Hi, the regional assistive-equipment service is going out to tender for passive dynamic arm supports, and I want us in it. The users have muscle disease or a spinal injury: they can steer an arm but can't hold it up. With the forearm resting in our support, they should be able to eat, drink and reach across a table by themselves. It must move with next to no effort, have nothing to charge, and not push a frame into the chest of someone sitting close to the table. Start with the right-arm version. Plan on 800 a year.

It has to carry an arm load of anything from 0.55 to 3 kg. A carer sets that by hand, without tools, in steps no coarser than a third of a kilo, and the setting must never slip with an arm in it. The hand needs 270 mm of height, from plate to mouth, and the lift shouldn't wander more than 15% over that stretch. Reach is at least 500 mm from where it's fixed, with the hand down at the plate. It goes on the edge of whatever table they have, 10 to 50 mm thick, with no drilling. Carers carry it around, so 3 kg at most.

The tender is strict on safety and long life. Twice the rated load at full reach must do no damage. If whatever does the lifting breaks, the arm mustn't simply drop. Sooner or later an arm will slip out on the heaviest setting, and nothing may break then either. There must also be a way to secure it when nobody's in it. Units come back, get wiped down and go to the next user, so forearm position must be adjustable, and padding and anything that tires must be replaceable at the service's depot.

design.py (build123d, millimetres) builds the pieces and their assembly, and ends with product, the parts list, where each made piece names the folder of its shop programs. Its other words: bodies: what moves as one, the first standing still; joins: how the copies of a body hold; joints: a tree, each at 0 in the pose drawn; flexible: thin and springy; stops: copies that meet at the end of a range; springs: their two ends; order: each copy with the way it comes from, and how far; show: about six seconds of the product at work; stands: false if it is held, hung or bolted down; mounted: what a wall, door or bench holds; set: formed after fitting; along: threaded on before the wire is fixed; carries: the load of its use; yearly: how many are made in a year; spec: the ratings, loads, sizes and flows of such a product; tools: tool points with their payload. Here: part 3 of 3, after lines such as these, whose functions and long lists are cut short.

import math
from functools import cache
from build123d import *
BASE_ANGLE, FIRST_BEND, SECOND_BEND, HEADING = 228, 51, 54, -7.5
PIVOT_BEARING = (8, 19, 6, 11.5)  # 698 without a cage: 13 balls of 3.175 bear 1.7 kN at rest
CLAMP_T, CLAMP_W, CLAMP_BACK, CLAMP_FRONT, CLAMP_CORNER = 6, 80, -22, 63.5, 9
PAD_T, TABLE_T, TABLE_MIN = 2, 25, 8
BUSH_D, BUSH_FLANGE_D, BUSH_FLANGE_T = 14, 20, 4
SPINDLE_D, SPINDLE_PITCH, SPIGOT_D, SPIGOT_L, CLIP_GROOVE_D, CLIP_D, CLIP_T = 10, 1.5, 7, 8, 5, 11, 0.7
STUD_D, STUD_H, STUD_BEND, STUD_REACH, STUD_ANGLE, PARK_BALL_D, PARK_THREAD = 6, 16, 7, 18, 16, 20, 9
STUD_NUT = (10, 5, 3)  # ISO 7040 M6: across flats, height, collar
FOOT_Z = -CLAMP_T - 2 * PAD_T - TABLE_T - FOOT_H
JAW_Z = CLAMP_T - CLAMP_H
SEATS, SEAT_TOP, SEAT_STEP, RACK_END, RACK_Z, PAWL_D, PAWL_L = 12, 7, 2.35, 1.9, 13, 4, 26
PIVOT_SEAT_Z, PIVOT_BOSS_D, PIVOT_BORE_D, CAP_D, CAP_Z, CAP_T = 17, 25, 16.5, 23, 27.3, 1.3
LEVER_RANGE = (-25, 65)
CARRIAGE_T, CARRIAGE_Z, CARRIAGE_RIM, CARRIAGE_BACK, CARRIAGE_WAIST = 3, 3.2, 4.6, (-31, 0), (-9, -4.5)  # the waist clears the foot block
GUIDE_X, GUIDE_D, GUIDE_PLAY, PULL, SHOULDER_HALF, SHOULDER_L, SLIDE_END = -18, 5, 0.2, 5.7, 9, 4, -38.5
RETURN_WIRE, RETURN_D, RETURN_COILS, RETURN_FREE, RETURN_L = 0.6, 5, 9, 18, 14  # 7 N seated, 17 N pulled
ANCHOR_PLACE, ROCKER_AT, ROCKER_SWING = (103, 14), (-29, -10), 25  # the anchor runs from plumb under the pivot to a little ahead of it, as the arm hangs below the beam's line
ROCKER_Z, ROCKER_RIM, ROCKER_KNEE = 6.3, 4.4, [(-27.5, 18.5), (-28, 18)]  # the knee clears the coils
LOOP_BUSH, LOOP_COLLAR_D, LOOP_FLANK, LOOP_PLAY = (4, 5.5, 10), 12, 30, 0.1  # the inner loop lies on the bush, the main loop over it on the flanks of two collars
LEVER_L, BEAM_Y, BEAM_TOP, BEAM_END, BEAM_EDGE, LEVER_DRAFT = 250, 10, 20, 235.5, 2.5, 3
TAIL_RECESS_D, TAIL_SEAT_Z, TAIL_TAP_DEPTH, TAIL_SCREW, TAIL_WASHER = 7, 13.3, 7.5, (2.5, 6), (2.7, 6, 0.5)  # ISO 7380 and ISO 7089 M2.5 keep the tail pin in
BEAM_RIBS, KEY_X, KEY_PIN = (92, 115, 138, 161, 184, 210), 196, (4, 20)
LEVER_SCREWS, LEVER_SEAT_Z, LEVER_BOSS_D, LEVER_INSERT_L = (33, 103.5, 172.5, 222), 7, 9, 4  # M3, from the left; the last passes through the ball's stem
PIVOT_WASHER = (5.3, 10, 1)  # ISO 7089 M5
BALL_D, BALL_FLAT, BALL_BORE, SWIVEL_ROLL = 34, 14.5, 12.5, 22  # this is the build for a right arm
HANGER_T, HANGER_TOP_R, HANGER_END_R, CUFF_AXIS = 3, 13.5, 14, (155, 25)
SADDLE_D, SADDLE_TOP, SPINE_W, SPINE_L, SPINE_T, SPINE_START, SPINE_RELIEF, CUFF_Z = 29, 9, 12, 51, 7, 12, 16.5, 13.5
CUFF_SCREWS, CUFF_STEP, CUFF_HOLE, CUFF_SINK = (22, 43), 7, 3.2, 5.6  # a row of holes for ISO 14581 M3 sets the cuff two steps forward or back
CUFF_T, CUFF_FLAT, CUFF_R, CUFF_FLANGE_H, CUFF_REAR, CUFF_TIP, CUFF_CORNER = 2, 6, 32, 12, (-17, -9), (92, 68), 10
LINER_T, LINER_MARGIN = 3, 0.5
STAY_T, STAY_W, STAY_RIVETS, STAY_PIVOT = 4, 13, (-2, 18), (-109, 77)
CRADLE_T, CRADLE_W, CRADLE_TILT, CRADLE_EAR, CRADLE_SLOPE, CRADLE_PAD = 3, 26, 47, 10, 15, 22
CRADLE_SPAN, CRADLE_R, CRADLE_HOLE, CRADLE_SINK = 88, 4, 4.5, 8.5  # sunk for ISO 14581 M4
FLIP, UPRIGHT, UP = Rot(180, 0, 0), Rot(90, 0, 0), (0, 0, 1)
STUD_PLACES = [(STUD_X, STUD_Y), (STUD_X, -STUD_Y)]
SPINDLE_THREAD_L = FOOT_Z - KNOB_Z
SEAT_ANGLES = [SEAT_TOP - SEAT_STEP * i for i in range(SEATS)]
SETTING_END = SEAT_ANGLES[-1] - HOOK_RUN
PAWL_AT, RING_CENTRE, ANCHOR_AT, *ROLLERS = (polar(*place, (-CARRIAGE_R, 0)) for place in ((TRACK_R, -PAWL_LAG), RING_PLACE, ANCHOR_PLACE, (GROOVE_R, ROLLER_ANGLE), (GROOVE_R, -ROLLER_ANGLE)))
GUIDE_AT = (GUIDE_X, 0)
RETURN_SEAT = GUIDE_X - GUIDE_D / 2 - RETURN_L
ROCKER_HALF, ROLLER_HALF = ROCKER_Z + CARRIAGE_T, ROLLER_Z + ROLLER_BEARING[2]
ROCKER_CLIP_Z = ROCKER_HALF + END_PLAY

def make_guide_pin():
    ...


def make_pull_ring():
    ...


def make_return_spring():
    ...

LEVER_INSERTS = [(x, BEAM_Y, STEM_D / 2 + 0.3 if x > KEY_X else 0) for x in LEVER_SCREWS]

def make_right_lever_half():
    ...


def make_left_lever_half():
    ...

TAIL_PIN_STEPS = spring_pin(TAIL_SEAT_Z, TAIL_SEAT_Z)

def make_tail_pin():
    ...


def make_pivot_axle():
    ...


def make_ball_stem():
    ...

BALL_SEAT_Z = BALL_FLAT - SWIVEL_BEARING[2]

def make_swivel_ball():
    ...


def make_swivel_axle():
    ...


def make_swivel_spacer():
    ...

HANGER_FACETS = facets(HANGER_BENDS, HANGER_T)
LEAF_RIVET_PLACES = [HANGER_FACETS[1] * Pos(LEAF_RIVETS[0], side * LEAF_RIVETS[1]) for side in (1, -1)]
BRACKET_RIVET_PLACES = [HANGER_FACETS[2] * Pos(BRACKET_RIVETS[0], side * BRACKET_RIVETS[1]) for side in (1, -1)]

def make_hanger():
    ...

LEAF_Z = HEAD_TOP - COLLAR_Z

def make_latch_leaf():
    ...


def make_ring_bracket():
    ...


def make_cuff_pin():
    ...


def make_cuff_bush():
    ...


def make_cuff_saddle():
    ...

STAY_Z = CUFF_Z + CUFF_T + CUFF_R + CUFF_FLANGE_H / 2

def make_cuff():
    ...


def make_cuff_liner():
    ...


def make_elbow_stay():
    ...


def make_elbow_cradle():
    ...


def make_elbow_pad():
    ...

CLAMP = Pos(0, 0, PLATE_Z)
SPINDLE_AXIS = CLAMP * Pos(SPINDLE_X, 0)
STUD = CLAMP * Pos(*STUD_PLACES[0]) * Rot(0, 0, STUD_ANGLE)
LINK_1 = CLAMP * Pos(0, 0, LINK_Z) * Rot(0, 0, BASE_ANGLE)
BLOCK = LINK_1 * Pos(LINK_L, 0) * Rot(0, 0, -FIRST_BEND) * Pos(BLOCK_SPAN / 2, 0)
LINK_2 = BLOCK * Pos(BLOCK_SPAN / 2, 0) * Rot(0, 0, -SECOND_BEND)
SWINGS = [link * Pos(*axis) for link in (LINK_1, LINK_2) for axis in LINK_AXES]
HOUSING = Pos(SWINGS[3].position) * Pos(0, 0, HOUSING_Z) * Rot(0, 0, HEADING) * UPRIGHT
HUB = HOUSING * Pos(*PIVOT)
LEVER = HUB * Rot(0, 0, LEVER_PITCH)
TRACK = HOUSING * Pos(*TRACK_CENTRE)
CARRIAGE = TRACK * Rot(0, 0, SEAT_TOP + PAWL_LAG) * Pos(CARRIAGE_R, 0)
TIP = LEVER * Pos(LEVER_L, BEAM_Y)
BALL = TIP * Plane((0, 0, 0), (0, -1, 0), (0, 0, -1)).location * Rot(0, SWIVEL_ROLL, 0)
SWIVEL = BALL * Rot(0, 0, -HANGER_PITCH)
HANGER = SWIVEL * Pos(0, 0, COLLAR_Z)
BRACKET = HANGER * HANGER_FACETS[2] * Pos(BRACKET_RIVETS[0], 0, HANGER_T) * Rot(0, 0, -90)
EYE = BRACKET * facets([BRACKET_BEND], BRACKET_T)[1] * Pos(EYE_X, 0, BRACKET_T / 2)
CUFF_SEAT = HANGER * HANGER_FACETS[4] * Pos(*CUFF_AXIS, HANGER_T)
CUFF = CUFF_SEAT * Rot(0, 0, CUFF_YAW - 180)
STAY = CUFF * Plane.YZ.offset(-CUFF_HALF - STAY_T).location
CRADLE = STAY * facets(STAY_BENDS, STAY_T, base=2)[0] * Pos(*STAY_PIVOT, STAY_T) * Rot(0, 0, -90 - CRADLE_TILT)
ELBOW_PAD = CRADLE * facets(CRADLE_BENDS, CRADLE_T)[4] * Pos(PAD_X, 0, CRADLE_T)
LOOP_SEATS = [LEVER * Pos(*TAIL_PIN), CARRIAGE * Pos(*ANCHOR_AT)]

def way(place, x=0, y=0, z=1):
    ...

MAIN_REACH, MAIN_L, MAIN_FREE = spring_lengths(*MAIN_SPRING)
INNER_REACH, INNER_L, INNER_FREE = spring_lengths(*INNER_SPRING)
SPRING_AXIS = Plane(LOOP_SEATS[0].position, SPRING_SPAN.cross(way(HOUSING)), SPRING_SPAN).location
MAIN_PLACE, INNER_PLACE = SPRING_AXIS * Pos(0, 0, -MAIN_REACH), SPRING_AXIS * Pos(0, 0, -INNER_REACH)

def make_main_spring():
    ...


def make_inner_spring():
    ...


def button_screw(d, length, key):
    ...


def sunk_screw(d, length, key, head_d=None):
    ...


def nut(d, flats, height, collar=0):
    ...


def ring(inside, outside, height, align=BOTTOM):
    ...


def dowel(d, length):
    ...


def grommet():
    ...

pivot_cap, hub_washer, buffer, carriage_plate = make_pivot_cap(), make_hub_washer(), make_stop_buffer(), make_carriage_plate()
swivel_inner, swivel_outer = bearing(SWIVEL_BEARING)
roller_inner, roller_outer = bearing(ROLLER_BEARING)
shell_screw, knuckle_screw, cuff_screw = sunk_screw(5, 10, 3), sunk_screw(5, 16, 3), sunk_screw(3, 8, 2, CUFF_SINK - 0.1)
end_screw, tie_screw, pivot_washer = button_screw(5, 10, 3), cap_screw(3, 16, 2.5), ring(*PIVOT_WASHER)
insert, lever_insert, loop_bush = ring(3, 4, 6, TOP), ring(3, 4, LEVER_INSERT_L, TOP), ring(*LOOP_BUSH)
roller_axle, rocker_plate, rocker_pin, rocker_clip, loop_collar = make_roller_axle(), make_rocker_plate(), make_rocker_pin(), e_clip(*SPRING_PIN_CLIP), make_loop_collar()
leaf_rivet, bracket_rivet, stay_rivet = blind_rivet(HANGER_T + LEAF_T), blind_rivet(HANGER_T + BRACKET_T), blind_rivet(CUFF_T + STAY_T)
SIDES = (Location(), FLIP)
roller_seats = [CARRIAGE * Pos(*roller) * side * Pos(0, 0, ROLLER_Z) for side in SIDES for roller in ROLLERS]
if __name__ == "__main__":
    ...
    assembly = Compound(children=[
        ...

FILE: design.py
        *[HUB * side * Pos(0, 0, CAP_Z) * pivot_cap for side in SIDES],  # Pivot cap
        *[CARRIAGE * Pos(0, 0, z) * carriage_plate for z in (CARRIAGE_Z, -CARRIAGE_Z - CARRIAGE_T)],  # Carriage plate
        *[CARRIAGE * Pos(*roller) * roller_axle for roller in ROLLERS],  # Roller axle
        CARRIAGE * Pos(*GUIDE_AT) * make_guide_pin(),  # Carriage pin-1
        *[CARRIAGE * Pos(0, 0, z) * rocker_plate for z in (ROCKER_Z, -ROCKER_HALF)],  # Rocker plate
        *[CARRIAGE * Pos(*place) * rocker_pin for place in (ROCKER_AT, ANCHOR_AT)],  # Rocker pin
        *[CARRIAGE * Pos(*place, -ROCKER_CLIP_Z - 0.02) * FLIP * rocker_clip for place in (ROCKER_AT, ANCHOR_AT)],  # Rocker clip
        *[seat * roller_inner for seat in roller_seats],  # Roller bearing inner
        *[seat * roller_outer for seat in roller_seats],  # Roller bearing outer
        CARRIAGE * make_pull_ring(),  # Pull ring-1
        CARRIAGE * Pos(*PAWL_AT, -PAWL_L / 2) * dowel(PAWL_D, PAWL_L),  # Pawl pin-1
        CARRIAGE * Pos(RETURN_SEAT, 0) * Rot(0, 90, 0) * make_return_spring(),  # Return spring-1
        *[seat * Pos(0, 0, -LOOP_BUSH[2] / 2) * loop_bush for seat in LOOP_SEATS],  # Loop bush
        *[seat * side * loop_collar for seat in LOOP_SEATS for side in SIDES],  # Loop collar
        MAIN_PLACE * make_main_spring(),  # Main spring-1
        INNER_PLACE * make_inner_spring(),  # Inner spring-1
        LEVER * make_right_lever_half(),  # Right lever half-1
        LEVER * make_left_lever_half(),  # Left lever half-1

        *[LEVER * Pos(*place) * FLIP * lever_insert for place in LEVER_INSERTS],  # Lever insert
        *[LEVER * Pos(x, BEAM_Y, -LEVER_SEAT_Z) * FLIP * tie_screw for x in LEVER_SCREWS],  # Lever screw
        LEVER * make_pivot_axle(),  # Pivot axle-1
        *[LEVER * side * hub_washer for side in SIDES],  # Hub washer
        *[LEVER * side * Pos(0, 0, PIVOT_SEAT_Z + PIVOT_BEARING[2]) * pivot_washer for side in SIDES],  # Pivot washer
        *[LEVER * side * Pos(0, 0, PIVOT_SEAT_Z + PIVOT_BEARING[2] + PIVOT_WASHER[2]) * end_screw for side in SIDES],  # End screw
        LOOP_SEATS[0] * make_tail_pin(),  # Tail pin-1
        LOOP_SEATS[0] * Pos(0, 0, TAIL_PIN_STEPS[0][1]) * FLIP * ring(*TAIL_WASHER),  # Tail washer-1
        LOOP_SEATS[0] * Pos(0, 0, TAIL_PIN_STEPS[0][1] - TAIL_WASHER[2]) * FLIP * button_screw(*TAIL_SCREW, 1.5),  # Tail screw-1
        TIP * Rot(0, 90, 0) * make_ball_stem(),  # Ball stem-1
        LEVER * Pos(KEY_X, BEAM_Y, -KEY_PIN[1] / 2) * dowel(*KEY_PIN),  # Stem pin-1
        BALL * make_swivel_ball(),  # Swivel ball-1
        *[BALL * side * Pos(0, 0, BALL_SEAT_Z) * swivel_inner for side in SIDES],  # Swivel bearing inner
        *[BALL * side * Pos(0, 0, BALL_SEAT_Z) * swivel_outer for side in SIDES],  # Swivel bearing outer
        SWIVEL * make_swivel_spacer(),  # Swivel spacer-1
        SWIVEL * make_swivel_axle(),  # Swivel axle-1
        SWIVEL * FLIP * Pos(0, 0, BALL_FLAT) * nut(5, 8, 4.7),  # Swivel nut-1
        HANGER * make_hanger(),  # Hanger-1
        HANGER * Pos(0, 0, LEAF_Z) * make_latch_leaf(),  # Latch leaf-1
        *[HANGER * place * FLIP * leaf_rivet for place in LEAF_RIVET_PLACES],  # Leaf rivet
        BRACKET * make_ring_bracket(),  # Ring bracket-1
        *[HANGER * place * FLIP * bracket_rivet for place in BRACKET_RIVET_PLACES],  # Bracket rivet
        EYE * grommet(),  # Parking grommet-1
        CUFF_SEAT * FLIP * make_cuff_pin(),  # Cuff pin-1
        CUFF_SEAT * Pos(0, 0, -HANGER_T) * FLIP * end_screw,  # End screw-5
        CUFF * make_cuff_bush(),  # Cuff bush-1
        CUFF * make_cuff_saddle(),  # Cuff saddle-1
        CUFF * Pos(0, 0, CUFF_Z) * make_cuff(),  # Cuff-1
        *[CUFF * Pos(0, y, CUFF_Z + CUFF_T - 0.05) * cuff_screw for y in CUFF_SCREWS],  # Cuff screw
        CUFF * Pos(0, 0, CUFF_Z + CUFF_T) * make_cuff_liner(),  # Cuff liner-1
        STAY * make_elbow_stay(),  # Elbow stay-1
        *[STAY * Pos(y, STAY_Z, STAY_T + CUFF_T) * stay_rivet for y in STAY_RIVETS],  # Stay rivet
        CRADLE * make_elbow_cradle(),  # Elbow cradle-1
        CRADLE * Pos(0, 0, CRADLE_T - 0.05) * sunk_screw(4, 14, 2.5, CRADLE_SINK - 0.1),  # Cradle screw-1
        CRADLE * Pos(0, 0, -STAY_T) * FLIP * nut(4, 7, 3.2, 1.8),  # Cradle nut-1
        ELBOW_PAD * make_elbow_pad(),  # Elbow pad-1
    ])


def copies(name, *numbers):
    return [f"{name}-{n}" for n in numbers]


def one(*names):
    return [f"{name}-1" for name in names]


def at(place, x=0, y=0, z=0):
    return list((place * Pos(x, y, z)).position)


def along(place, x=0, y=0, z=1):
    return list(way(place, x, y, z))


def put(names, place=None, x=0, y=0, z=0):
    """A step of the assembly: the copies come from x, y, z away, as seen in the place's own axes."""
    step = {"put": names if isinstance(names, list) else [names]}
    return {**step, "path": [along(place, x, y, z)]} if place else step


def route(names, place, *moves):
    return {**put(names), "path": [along(place, *move) for move in moves]}


def made(folder, material, finish, **words):
    return {"folder": folder, "material": material, "finish": finish, **words}


def thread(male, d, pitch, start, end):
    return {"male": male, "d": d, "pitch": pitch, "from": list(start), "to": list(end)}


def hinge(name, on, moves, place, sense=1, **words):
    return {"name": name, "type": "hinge", "on": on, "moves": moves, "at": at(place), "axis": along(place, z=sense), **words}


def rings(kind, *numbers):
    return copies(f"{kind} bearing inner", *numbers) + copies(f"{kind} bearing outer", *numbers)


def link_steps(n, link):
    """Bearings and spacers go into the core, and the shells over them."""
    first = 4 * n - 3
    return [put(f"Link core-{n}"), put(rings("Swing", first + 1), link, z=-30), put(rings("Swing", first + 3), link, z=-30), put(copies("Swing spacer", 2 * n - 1, 2 * n), link, z=30),
            put(rings("Swing", first), link, z=30), put(rings("Swing", first + 2), link, z=30),
            put(f"Link shell-{2 * n - 1}", link, z=30), put(f"Link shell-{2 * n}", link, z=-30), put(f"Shell screw-{2 * n - 1}", link, z=30), put(f"Shell screw-{2 * n}", link, z=-30)]


# Bar of 420 and 42CrMo4 is bought quenched and tempered, with a yield of 600 and 750 MPa; the parking stud's rod is cold drawn
NYLON, ALLOY, SHEET_ALLOY, STEEL, TURNED_STEEL = "PA6-GF30", "aluminium 6061-T6", "aluminium 5052-H32", "mild steel S235", "free-cutting steel 11SMnPb30"
BAR, HARD_STAINLESS, SHEET, SPRING_STRIP, ACETAL, SOFT_PLASTIC = "stainless steel 303", "stainless steel 420", "stainless steel 304", "stainless spring steel 301", "acetal (POM)", "PP"
HARD_ALLOY, STRIP_STEEL, AXLE_STEEL, BEARING_STEEL, SCREW_STEEL = "aluminium 7075-T6", "steel C45", "alloy steel 42CrMo4", "bearing steel 100Cr6", "bolt steel 23MnB4"
SWING_BEARING_NAME = "full-complement double-row ball bearing 3801-2Z, 12 x 21 x 7, C0 3.1 kN"
PIVOT_BEARING_NAME = "full-complement ball bearing 698-2Z, 8 x 19 x 6, C0 1.7 kN"
BLACK_PLASTIC, BLACK_PAINT, BRIGHT = "#242426 plastic", "#19191a paint", "stainless steel"
SWING_RANGE, FORK_RANGE, CUFF_RANGE = (-189, 145), (-11, 148), (-60, 45)
LIFT_RANGE, CLEAR_SEAT = SETTING_END - SEAT_TOP, SEAT_ANGLES[2] - SEAT_TOP
CLAMP_RANGE = [360 * travel / SPINDLE_PITCH for travel in (JAW_Z + BUSH_FLANGE_T - FOOT_Z, TABLE_T - TABLE_MIN)]
LEVER_INSERT_COPIES, LEVER_SCREW_COPIES = (copies(name, *range(1, len(LEVER_SCREWS) + 1)) for name in ("Lever insert", "Lever screw"))
PAYLOAD = 3
CUFF_POINT = at(CUFF, 0, 0, CUFF_Z + CUFF_T + LINER_T)

product = {
    "name": "Passive",
    "yearly": 800,
    "pieces": {
        "Clamp body": made("clamp_body", STEEL, BLACK_PAINT, threads=[thread(False, STUD_D, 1, (*xy, 0), (*xy, -CLAMP_T)) for xy in STUD_PLACES]),
        "Table pad": made("table_pad", "rubber", "black rubber"),
        "Clamp bush": made("clamp_bush", TURNED_STEEL, "zinc steel", threads=[thread(False, SPINDLE_D, SPINDLE_PITCH, (0, 0, -CLAMP_T), (0, 0, BUSH_FLANGE_T))]),
        "Clamp spindle": made("clamp_spindle", TURNED_STEEL, "zinc steel", threads=[thread(True, SPINDLE_D, SPINDLE_PITCH, (0, 0, 0), (0, 0, -SPINDLE_THREAD_L))]),
        "Clamp foot": made("clamp_foot", TURNED_STEEL, "zinc steel"),
        "Foot clip": {"bought": "DIN6799 5", "flexible": True},
        "Foot pad": made("foot_pad", "rubber", "black rubber"),
        "Star knob": {"bought": "star knob DIN 6336 form C 40, bore 8", "finish": "black plastic", "material": "bakelite", "grams": 21},
        "Knob pin": {"bought": "ISO2338 3x14"},
        "Base pin": made("base_pin", HARD_STAINLESS, BRIGHT),
        "Base screw": {"bought": "ISO10642 M8x16, thread lock"},  # class 10.9, tightened to 25 N m
        "Parking stud": made("parking_stud", SHEET, BRIGHT, threads=[thread(True, STUD_D, 1, (0, 0, -CLAMP_T), (0, 0, STUD_H - STUD_BEND - 1))]),
        "Stud nut": {"bought": "lock nut ISO 7040 M6, A2", "finish": BRIGHT, "material": SHEET, "grams": 3, "threads": [thread(False, STUD_D, 1, (0, 0, 0), (0, 0, STUD_NUT[1]))]},
        "Parking ball": {"bought": "ball knob DIN 319 form C 20 M6", "finish": "glossy black plastic", "material": "bakelite", "grams": 5, "threads": [thread(False, STUD_D, 1, (0, 0, 0), (0, 0, PARK_THREAD))]},
        "Hole plug": {"bought": "push-in plug for M6 holes", "finish": "black plastic", "material": "LDPE", "grams": 0.3},
        "Link core": made("link_core", ALLOY, "black anodised"),
        "Link shell": made("link_shell", NYLON, BLACK_PLASTIC),
        "Shell screw": {"bought": "ISO10642 M5x10", "finish": "blackened steel"},
        "Swing bearing inner": {"bought": SWING_BEARING_NAME, "finish": "steel", "material": BEARING_STEEL, "grams": 3},
        "Swing bearing outer": {"bought": SWING_BEARING_NAME, "finish": "steel", "material": BEARING_STEEL, "grams": 6},
        "Swing spacer": made("swing_spacer", ALLOY, "aluminium"),
        "End washer": made("end_washer", BAR, BRIGHT),
        "End screw": {"bought": "ISO7380 M5x10, thread lock", "finish": BRIGHT},
        "Block core": made("block_core", ALLOY, "black anodised"),
        "Block shell": made("block_shell", NYLON, BLACK_PLASTIC),
        "Block pin": made("block_pin", HARD_STAINLESS, BRIGHT),
        "Knuckle cap": made("knuckle_cap", HARD_STAINLESS, BRIGHT),
        "Knuckle screw": {"bought": "ISO10642 M5x16, thread lock"},
        "Housing pin": made("housing_pin", HARD_STAINLESS, BRIGHT),
        "Foot block": made("foot_block", HARD_ALLOY, "aluminium"),
        "Right cheek": made("right_cheek", NYLON, BLACK_PLASTIC),
        "Left cheek": made("left_cheek", NYLON, BLACK_PLASTIC),
        "Cheek insert": {"bought": "INSERT M3x6"},
        "Cheek screw": {"bought": "ISO4762 M3x16", "finish": "blackened steel"},
        "Top screw": {"bought": "ISO4762 M3x30", "finish": "blackened steel"},
        "Stop buffer": made("stop_buffer", "rubber NBR", "black rubber"),  # 85 Shore A
        "Pivot bearing inner": {"bought": PIVOT_BEARING_NAME, "finish": "steel", "material": BEARING_STEEL, "grams": 2.5},
        "Pivot bearing outer": {"bought": PIVOT_BEARING_NAME, "finish": "steel", "material": BEARING_STEEL, "grams": 5.5},
        "Pivot cap": made("pivot_cap", SOFT_PLASTIC, BLACK_PLASTIC),
        "Carriage plate": made("carriage_plate", SHEET_ALLOY, "black anodised"),
        "Roller axle": made("roller_axle", HARD_STAINLESS, BRIGHT),
        "Carriage pin": made("guide_pin", HARD_STAINLESS, BRIGHT),
        "Rocker plate": made("rocker_plate", SHEET_ALLOY, "black anodised"),
        "Rocker pin": made("rocker_pin", HARD_STAINLESS, BRIGHT),
        "Rocker clip": {"bought": "DIN6799 3.2", "flexible": True},
        "Roller bearing inner": {"bought": "BEARING 695"},
        "Roller bearing outer": {"bought": "BEARING 695"},
        "Pull ring": made("pull_ring", SHEET, "chrome"),
        "Pawl pin": {"bought": "ISO2338 4x26", "finish": BRIGHT},
        "Return spring": made("return_spring", "spring steel", "steel"),
        "Loop bush": {"bought": "wrapped plain bush ISO 3547, 4 x 5.5 x 10, steel with PTFE lining", "finish": "steel", "material": STEEL, "grams": 0.8},
        "Loop collar": made("loop_collar", BAR, BRIGHT),
        "Main spring": made("main_spring", "spring steel", "blackened steel"),  # both of music wire EN 10270-1 DH
        "Inner spring": made("inner_spring", "spring steel", "blackened steel"),
        "Right lever half": made("right_lever_half", NYLON, BLACK_PLASTIC),
        "Left lever half": made("left_lever_half", NYLON, BLACK_PLASTIC),
        "Lever insert": {"bought": "INSERT M3x4"},
        "Lever screw": {"bought": "ISO4762 M3x16", "finish": "blackened steel"},
        "Pivot axle": made("pivot_axle", HARD_STAINLESS, BRIGHT),
        "Pivot washer": {"bought": "ISO7089 M5"},
        "Hub washer": made("hub_washer", HARD_STAINLESS, BRIGHT),
        "Tail pin": made("tail_pin", HARD_STAINLESS, BRIGHT),
        "Tail washer": {"bought": "ISO7089 M2.5", "finish": BRIGHT},
        "Tail screw": {"bought": "ISO7380 M2.5x6, thread lock", "finish": BRIGHT},
        "Ball stem": made("ball_stem", HARD_STAINLESS, BRIGHT),
        "Stem pin": {"bought": "hardened dowel pin ISO 8734 4 x 20"},
        "Swivel ball": made("swivel_ball", BAR, "chrome"),
        "Swivel bearing inner": {"bought": "BEARING 696"},
        "Swivel bearing outer": {"bought": "BEARING 696"},
        "Swivel spacer": made("swivel_spacer", BAR, BRIGHT),
        "Swivel axle": made("swivel_axle", AXLE_STEEL, "nickel"),
        "Swivel nut": {"bought": "ISO4032 M5, thread lock", "finish": BRIGHT},
        "Hanger": made("hanger", STRIP_STEEL, BLACK_PAINT),
        "Latch leaf": made("latch_leaf", SPRING_STRIP, BRIGHT, flexible=True),
        "Leaf rivet": {"bought": "blind rivet ISO 15983 3 x 8", "finish": BRIGHT, "set": True},
        "Ring bracket": made("ring_bracket", HARD_STAINLESS, BRIGHT),
        "Bracket rivet": {"bought": "blind rivet ISO 15983 3 x 10", "finish": BRIGHT, "set": True},
        "Parking grommet": {"bought": "rubber grommet 20.5 x 25 x 30 for 2 mm sheet", "finish": "black rubber", "material": "rubber", "grams": 3},
        "Cuff pin": made("cuff_pin", BAR, BRIGHT),
        "Cuff bush": made("cuff_bush", ACETAL, "black plastic"),
        "Cuff saddle": made("cuff_saddle", ALLOY, "black anodised"),
        "Cuff": made("cuff", SHEET_ALLOY, BLACK_PAINT),
        "Cuff screw": {"bought": "countersunk screw ISO 14581 M3 x 8", "finish": "blackened steel", "material": SCREW_STEEL, "grams": 0.5, "threads": [thread(True, 3, 0.5, (0, 0, -1.3), (0, 0, -8))]},
        "Cuff liner": made("cuff_liner", "foam", "black foam"),
        "Elbow stay": made("elbow_stay", SHEET_ALLOY, BLACK_PAINT),
        "Stay rivet": {"bought": "blind rivet ISO 15979 3 x 10", "finish": "blackened steel", "set": True},
        "Elbow cradle": made("elbow_cradle", SHEET_ALLOY, BLACK_PAINT),
        "Cradle screw": {"bought": "countersunk screw ISO 14581 M4 x 14", "finish": "blackened steel", "material": SCREW_STEEL, "grams": 1.5, "threads": [thread(True, 4, 0.7, (0, 0, -2.2), (0, 0, -14))]},
        "Cradle nut": {"bought": "ISO10511 M4", "finish": "blackened steel"},
        "Elbow pad": made("elbow_pad", "foam", "black foam"),
    },
    "bodies": {
        "clamp": one("Clamp body"),
        "spindle": one("Clamp spindle", "Star knob", "Knob pin", "Foot clip"),
        "foot": one("Clamp foot", "Foot pad"),
        "first link": [*one("Link core"), *copies("Link shell", 1, 2), *copies("Shell screw", 1, 2), *copies("Swing bearing outer", 1, 2, 3, 4)],
        "corner block": [*one("Block core"), *copies("Block shell", 1, 2), *copies("Shell screw", 5, 6), *copies("Swing bearing inner", 3, 4, 5, 6), *copies("Swing spacer", 2, 3),
                         *[copy for name in ("Block pin", "Knuckle cap", "Knuckle screw") for copy in copies(name, 1, 2)]],
        "second link": ["Link core-2", *copies("Link shell", 3, 4), *copies("Shell screw", 3, 4), *copies("Swing bearing outer", 5, 6, 7, 8)],
        "housing": [*one("Housing pin", "Foot block", "Right cheek", "Left cheek", "Top screw"), *copies("Swing bearing inner", 7, 8), "Cheek insert-3", "Swing spacer-4", "End washer-2", "End screw-2",
                    *[copy for name in ("Cheek insert", "Cheek screw", "Stop buffer", "Pivot bearing outer", "Pivot cap") for copy in copies(name, 1, 2)]],
        "carriage": [*rings("Roller", 1, 2, 3, 4), *one("Carriage pin", "Return spring"), *copies("Carriage plate", 1, 2), *copies("Roller axle", 1, 2)],
        "rocker": ["Loop bush-2", *copies("Loop collar", 3, 4), *[copy for name in ("Rocker plate", "Rocker pin", "Rocker clip") for copy in copies(name, 1, 2)]],
        "pull ring": one("Pull ring", "Pawl pin"),
        "lever": [*one("Right lever half", "Left lever half", "Pivot axle", "Tail pin", "Tail washer", "Tail screw", "Loop bush", "Main spring", "Inner spring", "Ball stem", "Stem pin", "Swivel ball"), *copies("End screw", 3, 4),
                  *LEVER_INSERT_COPIES, *LEVER_SCREW_COPIES, *[copy for name in ("Loop collar", "Hub washer", "Pivot washer", "Pivot bearing inner", "Swivel bearing outer") for copy in copies(name, 1, 2)]],
        # The hanger is not keyed to the axle, which it turns by friction
        "hanger": [*one("Swivel spacer", "Swivel axle", "Swivel nut", "Hanger", "Latch leaf", "Ring bracket", "Parking grommet", "Cuff pin"), "End screw-5",
                   *[copy for name in ("Swivel bearing inner", "Leaf rivet", "Bracket rivet") for copy in copies(name, 1, 2)]],
        "cuff": [*one("Cuff bush", "Cuff saddle", "Cuff", "Cuff liner", "Elbow stay", "Elbow cradle", "Cradle screw", "Cradle nut", "Elbow pad"), *copies("Cuff screw", 1, 2), *copies("Stay rivet", 1, 2)],
    },
    "joins": [
        [*one("Table pad", "Clamp body"), "glue"], [*one("Clamp bush", "Clamp body"), "press"], [*one("Foot pad", "Clamp foot"), "glue"],
        [*one("Foot clip", "Clamp spindle"), "snap"], [*one("Knob pin", "Clamp spindle"), "press"],
        [*one("Hole plug", "Clamp body"), "press"],  # its fins catch in the thread
        *[[f"Swing bearing outer-{n}", f"Link core-{(n + 3) // 4}", "press"] for n in range(1, 9)], [*one("Housing pin", "Foot block"), "press"],
        *[[pin, "Block core-1", "press"] for pin in copies("Block pin", 1, 2)],
        *[[insert, "Right cheek-1", "press"] for insert in copies("Cheek insert", 1, 2, 3)], *[[insert, "Right lever half-1", "press"] for insert in LEVER_INSERT_COPIES],  # set with heat
        *[[f"{name}-{n}", f"{side} cheek-1", join] for n, side in ((1, "Right"), (2, "Left")) for name, join in (("Stop buffer", "glue"), ("Pivot bearing outer", "press"), ("Pivot cap", "press"))],
        *[[pin, plate, "press"] for pin in (*copies("Roller axle", 1, 2), "Carriage pin-1") for plate in copies("Carriage plate", 1, 2)],
        *[[f"Rocker clip-{n}", f"Rocker pin-{n}", "snap"] for n in (1, 2)], *[[f"Loop collar-{n}", f"Loop bush-{(n + 1) // 2}", "press"] for n in range(1, 5)],
        *[[f"Roller bearing inner-{n}", f"Roller axle-{2 - n % 2}", "press"] for n in range(1, 5)], [*one("Pawl pin", "Pull ring"), "press"],
        *[["Pivot axle-1", f"{side} lever half-1", "press"] for side in ("Right", "Left")],
        [*one("Stem pin", "Ball stem"), "press"], [*one("Ball stem", "Swivel ball"), "press"],
        *[[outer, "Swivel ball-1", "press"] for outer in copies("Swivel bearing outer", 1, 2)], [*one("Latch leaf", "Swivel axle"), "snap"], [*one("Parking grommet", "Ring bracket"), "snap"],
        [*one("Cuff bush", "Cuff saddle"), "press"], [*one("Elbow pad", "Elbow cradle"), "glue"],
        [*one("Cuff liner", "Cuff"), "glue"],  # closed-cell foam on a peel-off adhesive: it wipes clean, and lifts for setting the cuff
    ],
    "joints": [
        {**hinge("clamp screw", "clamp", "spindle", SPINDLE_AXIS), "type": "screw", "pitch": SPINDLE_PITCH, "range": CLAMP_RANGE},
        hinge("clamp foot", "spindle", "foot", SPINDLE_AXIS * Pos(0, 0, FOOT_Z)),
        hinge("base swing", "clamp", "first link", SWINGS[0], range=list(SWING_RANGE)),
        hinge("first knuckle", "first link", "corner block", SWINGS[1], -1, range=[a - FIRST_BEND for a in FORK_RANGE]),
        hinge("second knuckle", "corner block", "second link", SWINGS[2], -1, range=[a - SECOND_BEND for a in FORK_RANGE], after={"housing swing": 120}),
        hinge("housing swing", "second link", "housing", SWINGS[3]),
        # In the two top seats the lever lands on the ring's rim before it reaches its own lower stop
        hinge("lift", "housing", "lever", HUB, range=list(LEVER_RANGE), after={"housing swing": 60, "setting": CLEAR_SEAT}, holds_by="load"),
        # With the lever raised, the ring is pulled out, rolled along the track with its carriage, and let into a seat
        hinge("setting", "housing", "carriage", TRACK, range=[LIFT_RANGE, 0], after={"lift": LEVER_RANGE[1], "pawl": PULL}, holds_by=one("Pawl pin", "Right cheek")),
        {"name": "pawl", "type": "slide", "on": "carriage", "moves": "pull ring", "at": at(CARRIAGE), "axis": along(CARRIAGE, 1, 0, 0), "range": [0, PULL]},
        hinge("rocker", "carriage", "rocker", CARRIAGE * Pos(*ROCKER_AT), -1, range=[0, ROCKER_SWING], after={"lift": LEVER_RANGE[1], "setting": SEAT_ANGLES[-1] - SEAT_TOP}),
        hinge("swivel", "lever", "hanger", BALL, after={"lift": 40}, holds_by="load"),
        hinge("cuff turn", "hanger", "cuff", CUFF, range=list(CUFF_RANGE), holds_by="load"),
    ],
    "stops": [{"joint": "lift", "at": angle, "between": one(stop, "Right lever half")} for angle, stop in zip(LEVER_RANGE, ("Right cheek", "Stop buffer"))]
    + [{"joint": "setting", "at": angle, "between": [roller, "Right cheek-1"]} for angle, roller in zip((0, LIFT_RANGE), copies("Roller bearing outer", 1, 2))]
    + [{"joint": "pawl", "at": 0, "between": one("Pawl pin", "Right cheek")}, {"joint": "pawl", "at": PULL, "between": one("Pull ring", "Roller axle")}]
    + [{"joint": "rocker", "at": angle, "between": one("Rocker plate", "Carriage pin")} for angle in (0, ROCKER_SWING)]
    + [{"joint": "base swing", "at": angle, "between": ["Link shell-2", "Parking ball-1"]} for angle in SWING_RANGE]
    + [{"joint": name, "at": angle - bend, "between": [shell, "Block shell-1"]} for angle in FORK_RANGE
       for name, bend, shell in (("first knuckle", FIRST_BEND, "Link shell-1"), ("second knuckle", SECOND_BEND, "Link shell-3"))],
    # No motor, board or cable: the user moves every axis. The two springs give 45 N + 2.7 N/mm, 275 N at most; the seats lift 0.55 to 3 kg, the last from the lower stop to 45 degrees above level.
    "springs": [{"copy": "Main spring-1", "from": ["lever", at(MAIN_PLACE)], "to": ["rocker", at(MAIN_PLACE, z=MAIN_L)]},
                {"copy": "Inner spring-1", "from": ["lever", at(INNER_PLACE)], "to": ["rocker", at(INNER_PLACE, z=INNER_L)]},
                {"copy": "Return spring-1", "from": ["pull ring", at(CARRIAGE, RETURN_SEAT)], "to": ["carriage", at(CARRIAGE, RETURN_SEAT + RETURN_L)]}],
    "order": [
        put("Clamp body-1"), route("Clamp bush-1", CLAMP, (0, 0, 8), (70, 0, 0)), put("Base pin-1", CLAMP, z=30), put("Base screw-1", CLAMP, z=-120),
        {"group": "stud", "steps": [put("Parking stud-1"), put("Stud nut-1", CLAMP, z=-20)]}, put("@stud", CLAMP, z=30), put("Parking ball-1", STUD, x=30), put("Hole plug-1", CLAMP, z=30), route("Table pad-1", CLAMP, (0, 0, -5), (90, 0, 0)),
        put("Clamp spindle-1", CLAMP, z=-80), route("Clamp foot-1", CLAMP, (0, 0, 10), (70, 0, 0)), route("Foot clip-1", CLAMP, (-6, 0, 0), (0, 0, 60)), route("Foot pad-1", CLAMP, (0, 0, 5), (70, 0, 0)),
        put("Star knob-1", CLAMP, z=-40), put("Knob pin-1", CLAMP, y=40),
        {"group": "first link", "steps": link_steps(1, LINK_1)}, {"group": "second link", "steps": link_steps(2, LINK_2)},
        {"group": "linkage", "steps": [
            put("Block core-1"), put("@first link", LINK_1, x=-40), put("@second link", LINK_2, x=40),
            put(copies("Block pin", 1, 2), BLOCK, z=50), put(copies("Knuckle cap", 1, 2), BLOCK, z=-20), put(copies("Knuckle screw", 1, 2), BLOCK, z=-30),
            put("Block shell-1", BLOCK, z=40), put("Block shell-2", BLOCK, z=-40), put("Shell screw-5", BLOCK, z=30), put("Shell screw-6", BLOCK, z=-30)]},
        put("@linkage", CLAMP, z=40), put("End washer-1", CLAMP, z=20), put("End screw-1", CLAMP, z=30),
        {"group": "ball", "steps": [
            put("Swivel ball-1"), put("Ball stem-1", LEVER, x=-30), put("Stem pin-1", LEVER, z=30), put(rings("Swivel", 1), BALL, z=20), put("Swivel spacer-1", BALL, z=-40), put(rings("Swivel", 2), BALL, z=-20),
            put("Swivel axle-1", BALL, z=50), put("Swivel nut-1", BALL, z=-20)]},
        {"group": "pull ring", "steps": [put("Pull ring-1"), put("Pawl pin-1", HOUSING, z=30), put("Return spring-1", HOUSING, z=20)]},
        # The inner spring is wound in past the main spring's hook, as a key onto its ring
        {"group": "springs", "steps": [
            put("Main spring-1"), {**put("Inner spring-1"), "along": "Main spring-1"}, put(copies("Loop bush", 1, 2), HOUSING, z=30),
            put(copies("Loop collar", 1, 3), HOUSING, z=20), put(copies("Loop collar", 2, 4), HOUSING, z=-20)]},
        {"group": "carriage", "steps": [
            put("Carriage plate-1"), put([*copies("Roller axle", 1, 2), "Carriage pin-1"], HOUSING, z=-30), put("@pull ring", HOUSING, z=-30), put("Carriage plate-2", HOUSING, z=-20),
            *[put(rings("Roller", n), HOUSING, z=20 if n < 3 else -20) for n in range(1, 5)], put("Rocker plate-1", HOUSING, z=20), put("Rocker pin-1", HOUSING, z=30), put("Rocker plate-2", HOUSING, z=-20),
            put("@springs", SPRING_AXIS, z=-30), put("Rocker pin-2", HOUSING, z=30), put(copies("Rocker clip", 1, 2), CARRIAGE, x=-12)]},
        {"group": "lever", "steps": [
            put("Right lever half-1"), put(LEVER_INSERT_COPIES, LEVER, z=-20), put("Pivot axle-1", LEVER, z=-40), put("Tail pin-1", LEVER, z=40),
            put("@carriage", LEVER, z=-40), put("@ball", LEVER, z=-40), put("Left lever half-1", LEVER, z=-50), put(LEVER_SCREW_COPIES, LEVER, z=-30),
            put("Tail washer-1", LEVER, z=-20), put("Tail screw-1", LEVER, z=-20)]},
        {"group": "foot", "steps": [put("Foot block-1"), put("Housing pin-1", HOUSING, y=-30)]},
        {"group": "left cheek", "steps": [put("Left cheek-1"), put("Stop buffer-2", HOUSING, z=30)]},
        {"group": "housing", "steps": [
            put("Right cheek-1"), put(copies("Cheek insert", 1, 2, 3), HOUSING, z=-20), put("Stop buffer-1", HOUSING, z=-30), put("@foot", HOUSING, z=-30),
            # The springs hang slack until here; lever and carriage are laid in with the lever raised and the ring in the lowest seat, where a jig holds them stretched by 6.5 mm
            put("@lever", HOUSING, z=-60), put("@left cheek", HOUSING, z=-50), put([*copies("Cheek screw", 1, 2), "Top screw-1"], HOUSING, z=-40),
            *[step for n, z in ((1, 30), (2, -30)) for step in (put(f"Hub washer-{n}", HOUSING, z=z), put(rings("Pivot", n), HOUSING, z=z), put(f"Pivot washer-{n}", HOUSING, z=z),
                                                               put(f"End screw-{n + 2}", HOUSING, z=z), put(f"Pivot cap-{n}", HOUSING, z=z))]]},
        put("@housing", CLAMP, z=40), put("End washer-2", CLAMP, z=-20), put("End screw-2", CLAMP, z=-30),
        {"group": "cuff", "steps": [
            put("Cuff-1"), put("Elbow stay-1", STAY, z=-20), put(copies("Stay rivet", 1, 2), STAY, z=20), put("Elbow cradle-1", STAY, z=20), put("Cradle screw-1", STAY, z=20), put("Cradle nut-1", STAY, z=-20),
            put("Elbow pad-1", ELBOW_PAD, z=20)]},
        {"group": "hanger", "steps": [
            put("Hanger-1"), put("Latch leaf-1", HANGER, z=20), put(copies("Leaf rivet", 1, 2), HANGER * HANGER_FACETS[1], z=-20), put("Ring bracket-1", BRACKET, z=45),
            put(copies("Bracket rivet", 1, 2), BRACKET, z=-20), put("Parking grommet-1", EYE, z=20), put("Cuff bush-1", CUFF, z=20), put("Cuff saddle-1", CUFF, z=20), put("Cuff pin-1", CUFF, z=20),
            put("End screw-5", CUFF, z=-20), put("@cuff", CUFF, z=40), put(copies("Cuff screw", 1, 2), CUFF, z=40), put("Cuff liner-1", CUFF, z=50)]},
        put("@hanger", HANGER, y=-25),
    ],
    "tools": [{"on": "Cuff liner-1", "at": CUFF_POINT, "payload_kg": PAYLOAD}],
    "carries": [{"on": ["Cuff liner-1"], "newtons": 9.81 * PAYLOAD}],
    "stands": False,
    "mounted": one("Clamp body"),
    "spec": {"grams": 2500, "loads": [{"on": "Cuff-1", "newtons": 2 * 9.81 * PAYLOAD, "way": [0, 0, -1], "at": CUFF_POINT}]},
    "show": [
        {"move": {"lift": 45, "swivel": 50, "housing swing": 20, "cuff turn": -20}, "seconds": 1.5},
        {"move": {"base swing": -40, "first knuckle": 30, "second knuckle": 30, "housing swing": 85, "lift": 10, "swivel": 35, "cuff turn": -15}, "seconds": 1.5},
        {"move": {"base swing": 15, "first knuckle": -30, "second knuckle": -25, "housing swing": -70, "lift": 35, "swivel": 10, "cuff turn": 0}, "seconds": 2},
        {"move": {"base swing": 0, "first knuckle": 0, "second knuckle": 0, "housing swing": 0, "lift": 0, "swivel": 0, "cuff turn": 0}, "seconds": 1.2},
    ],
}
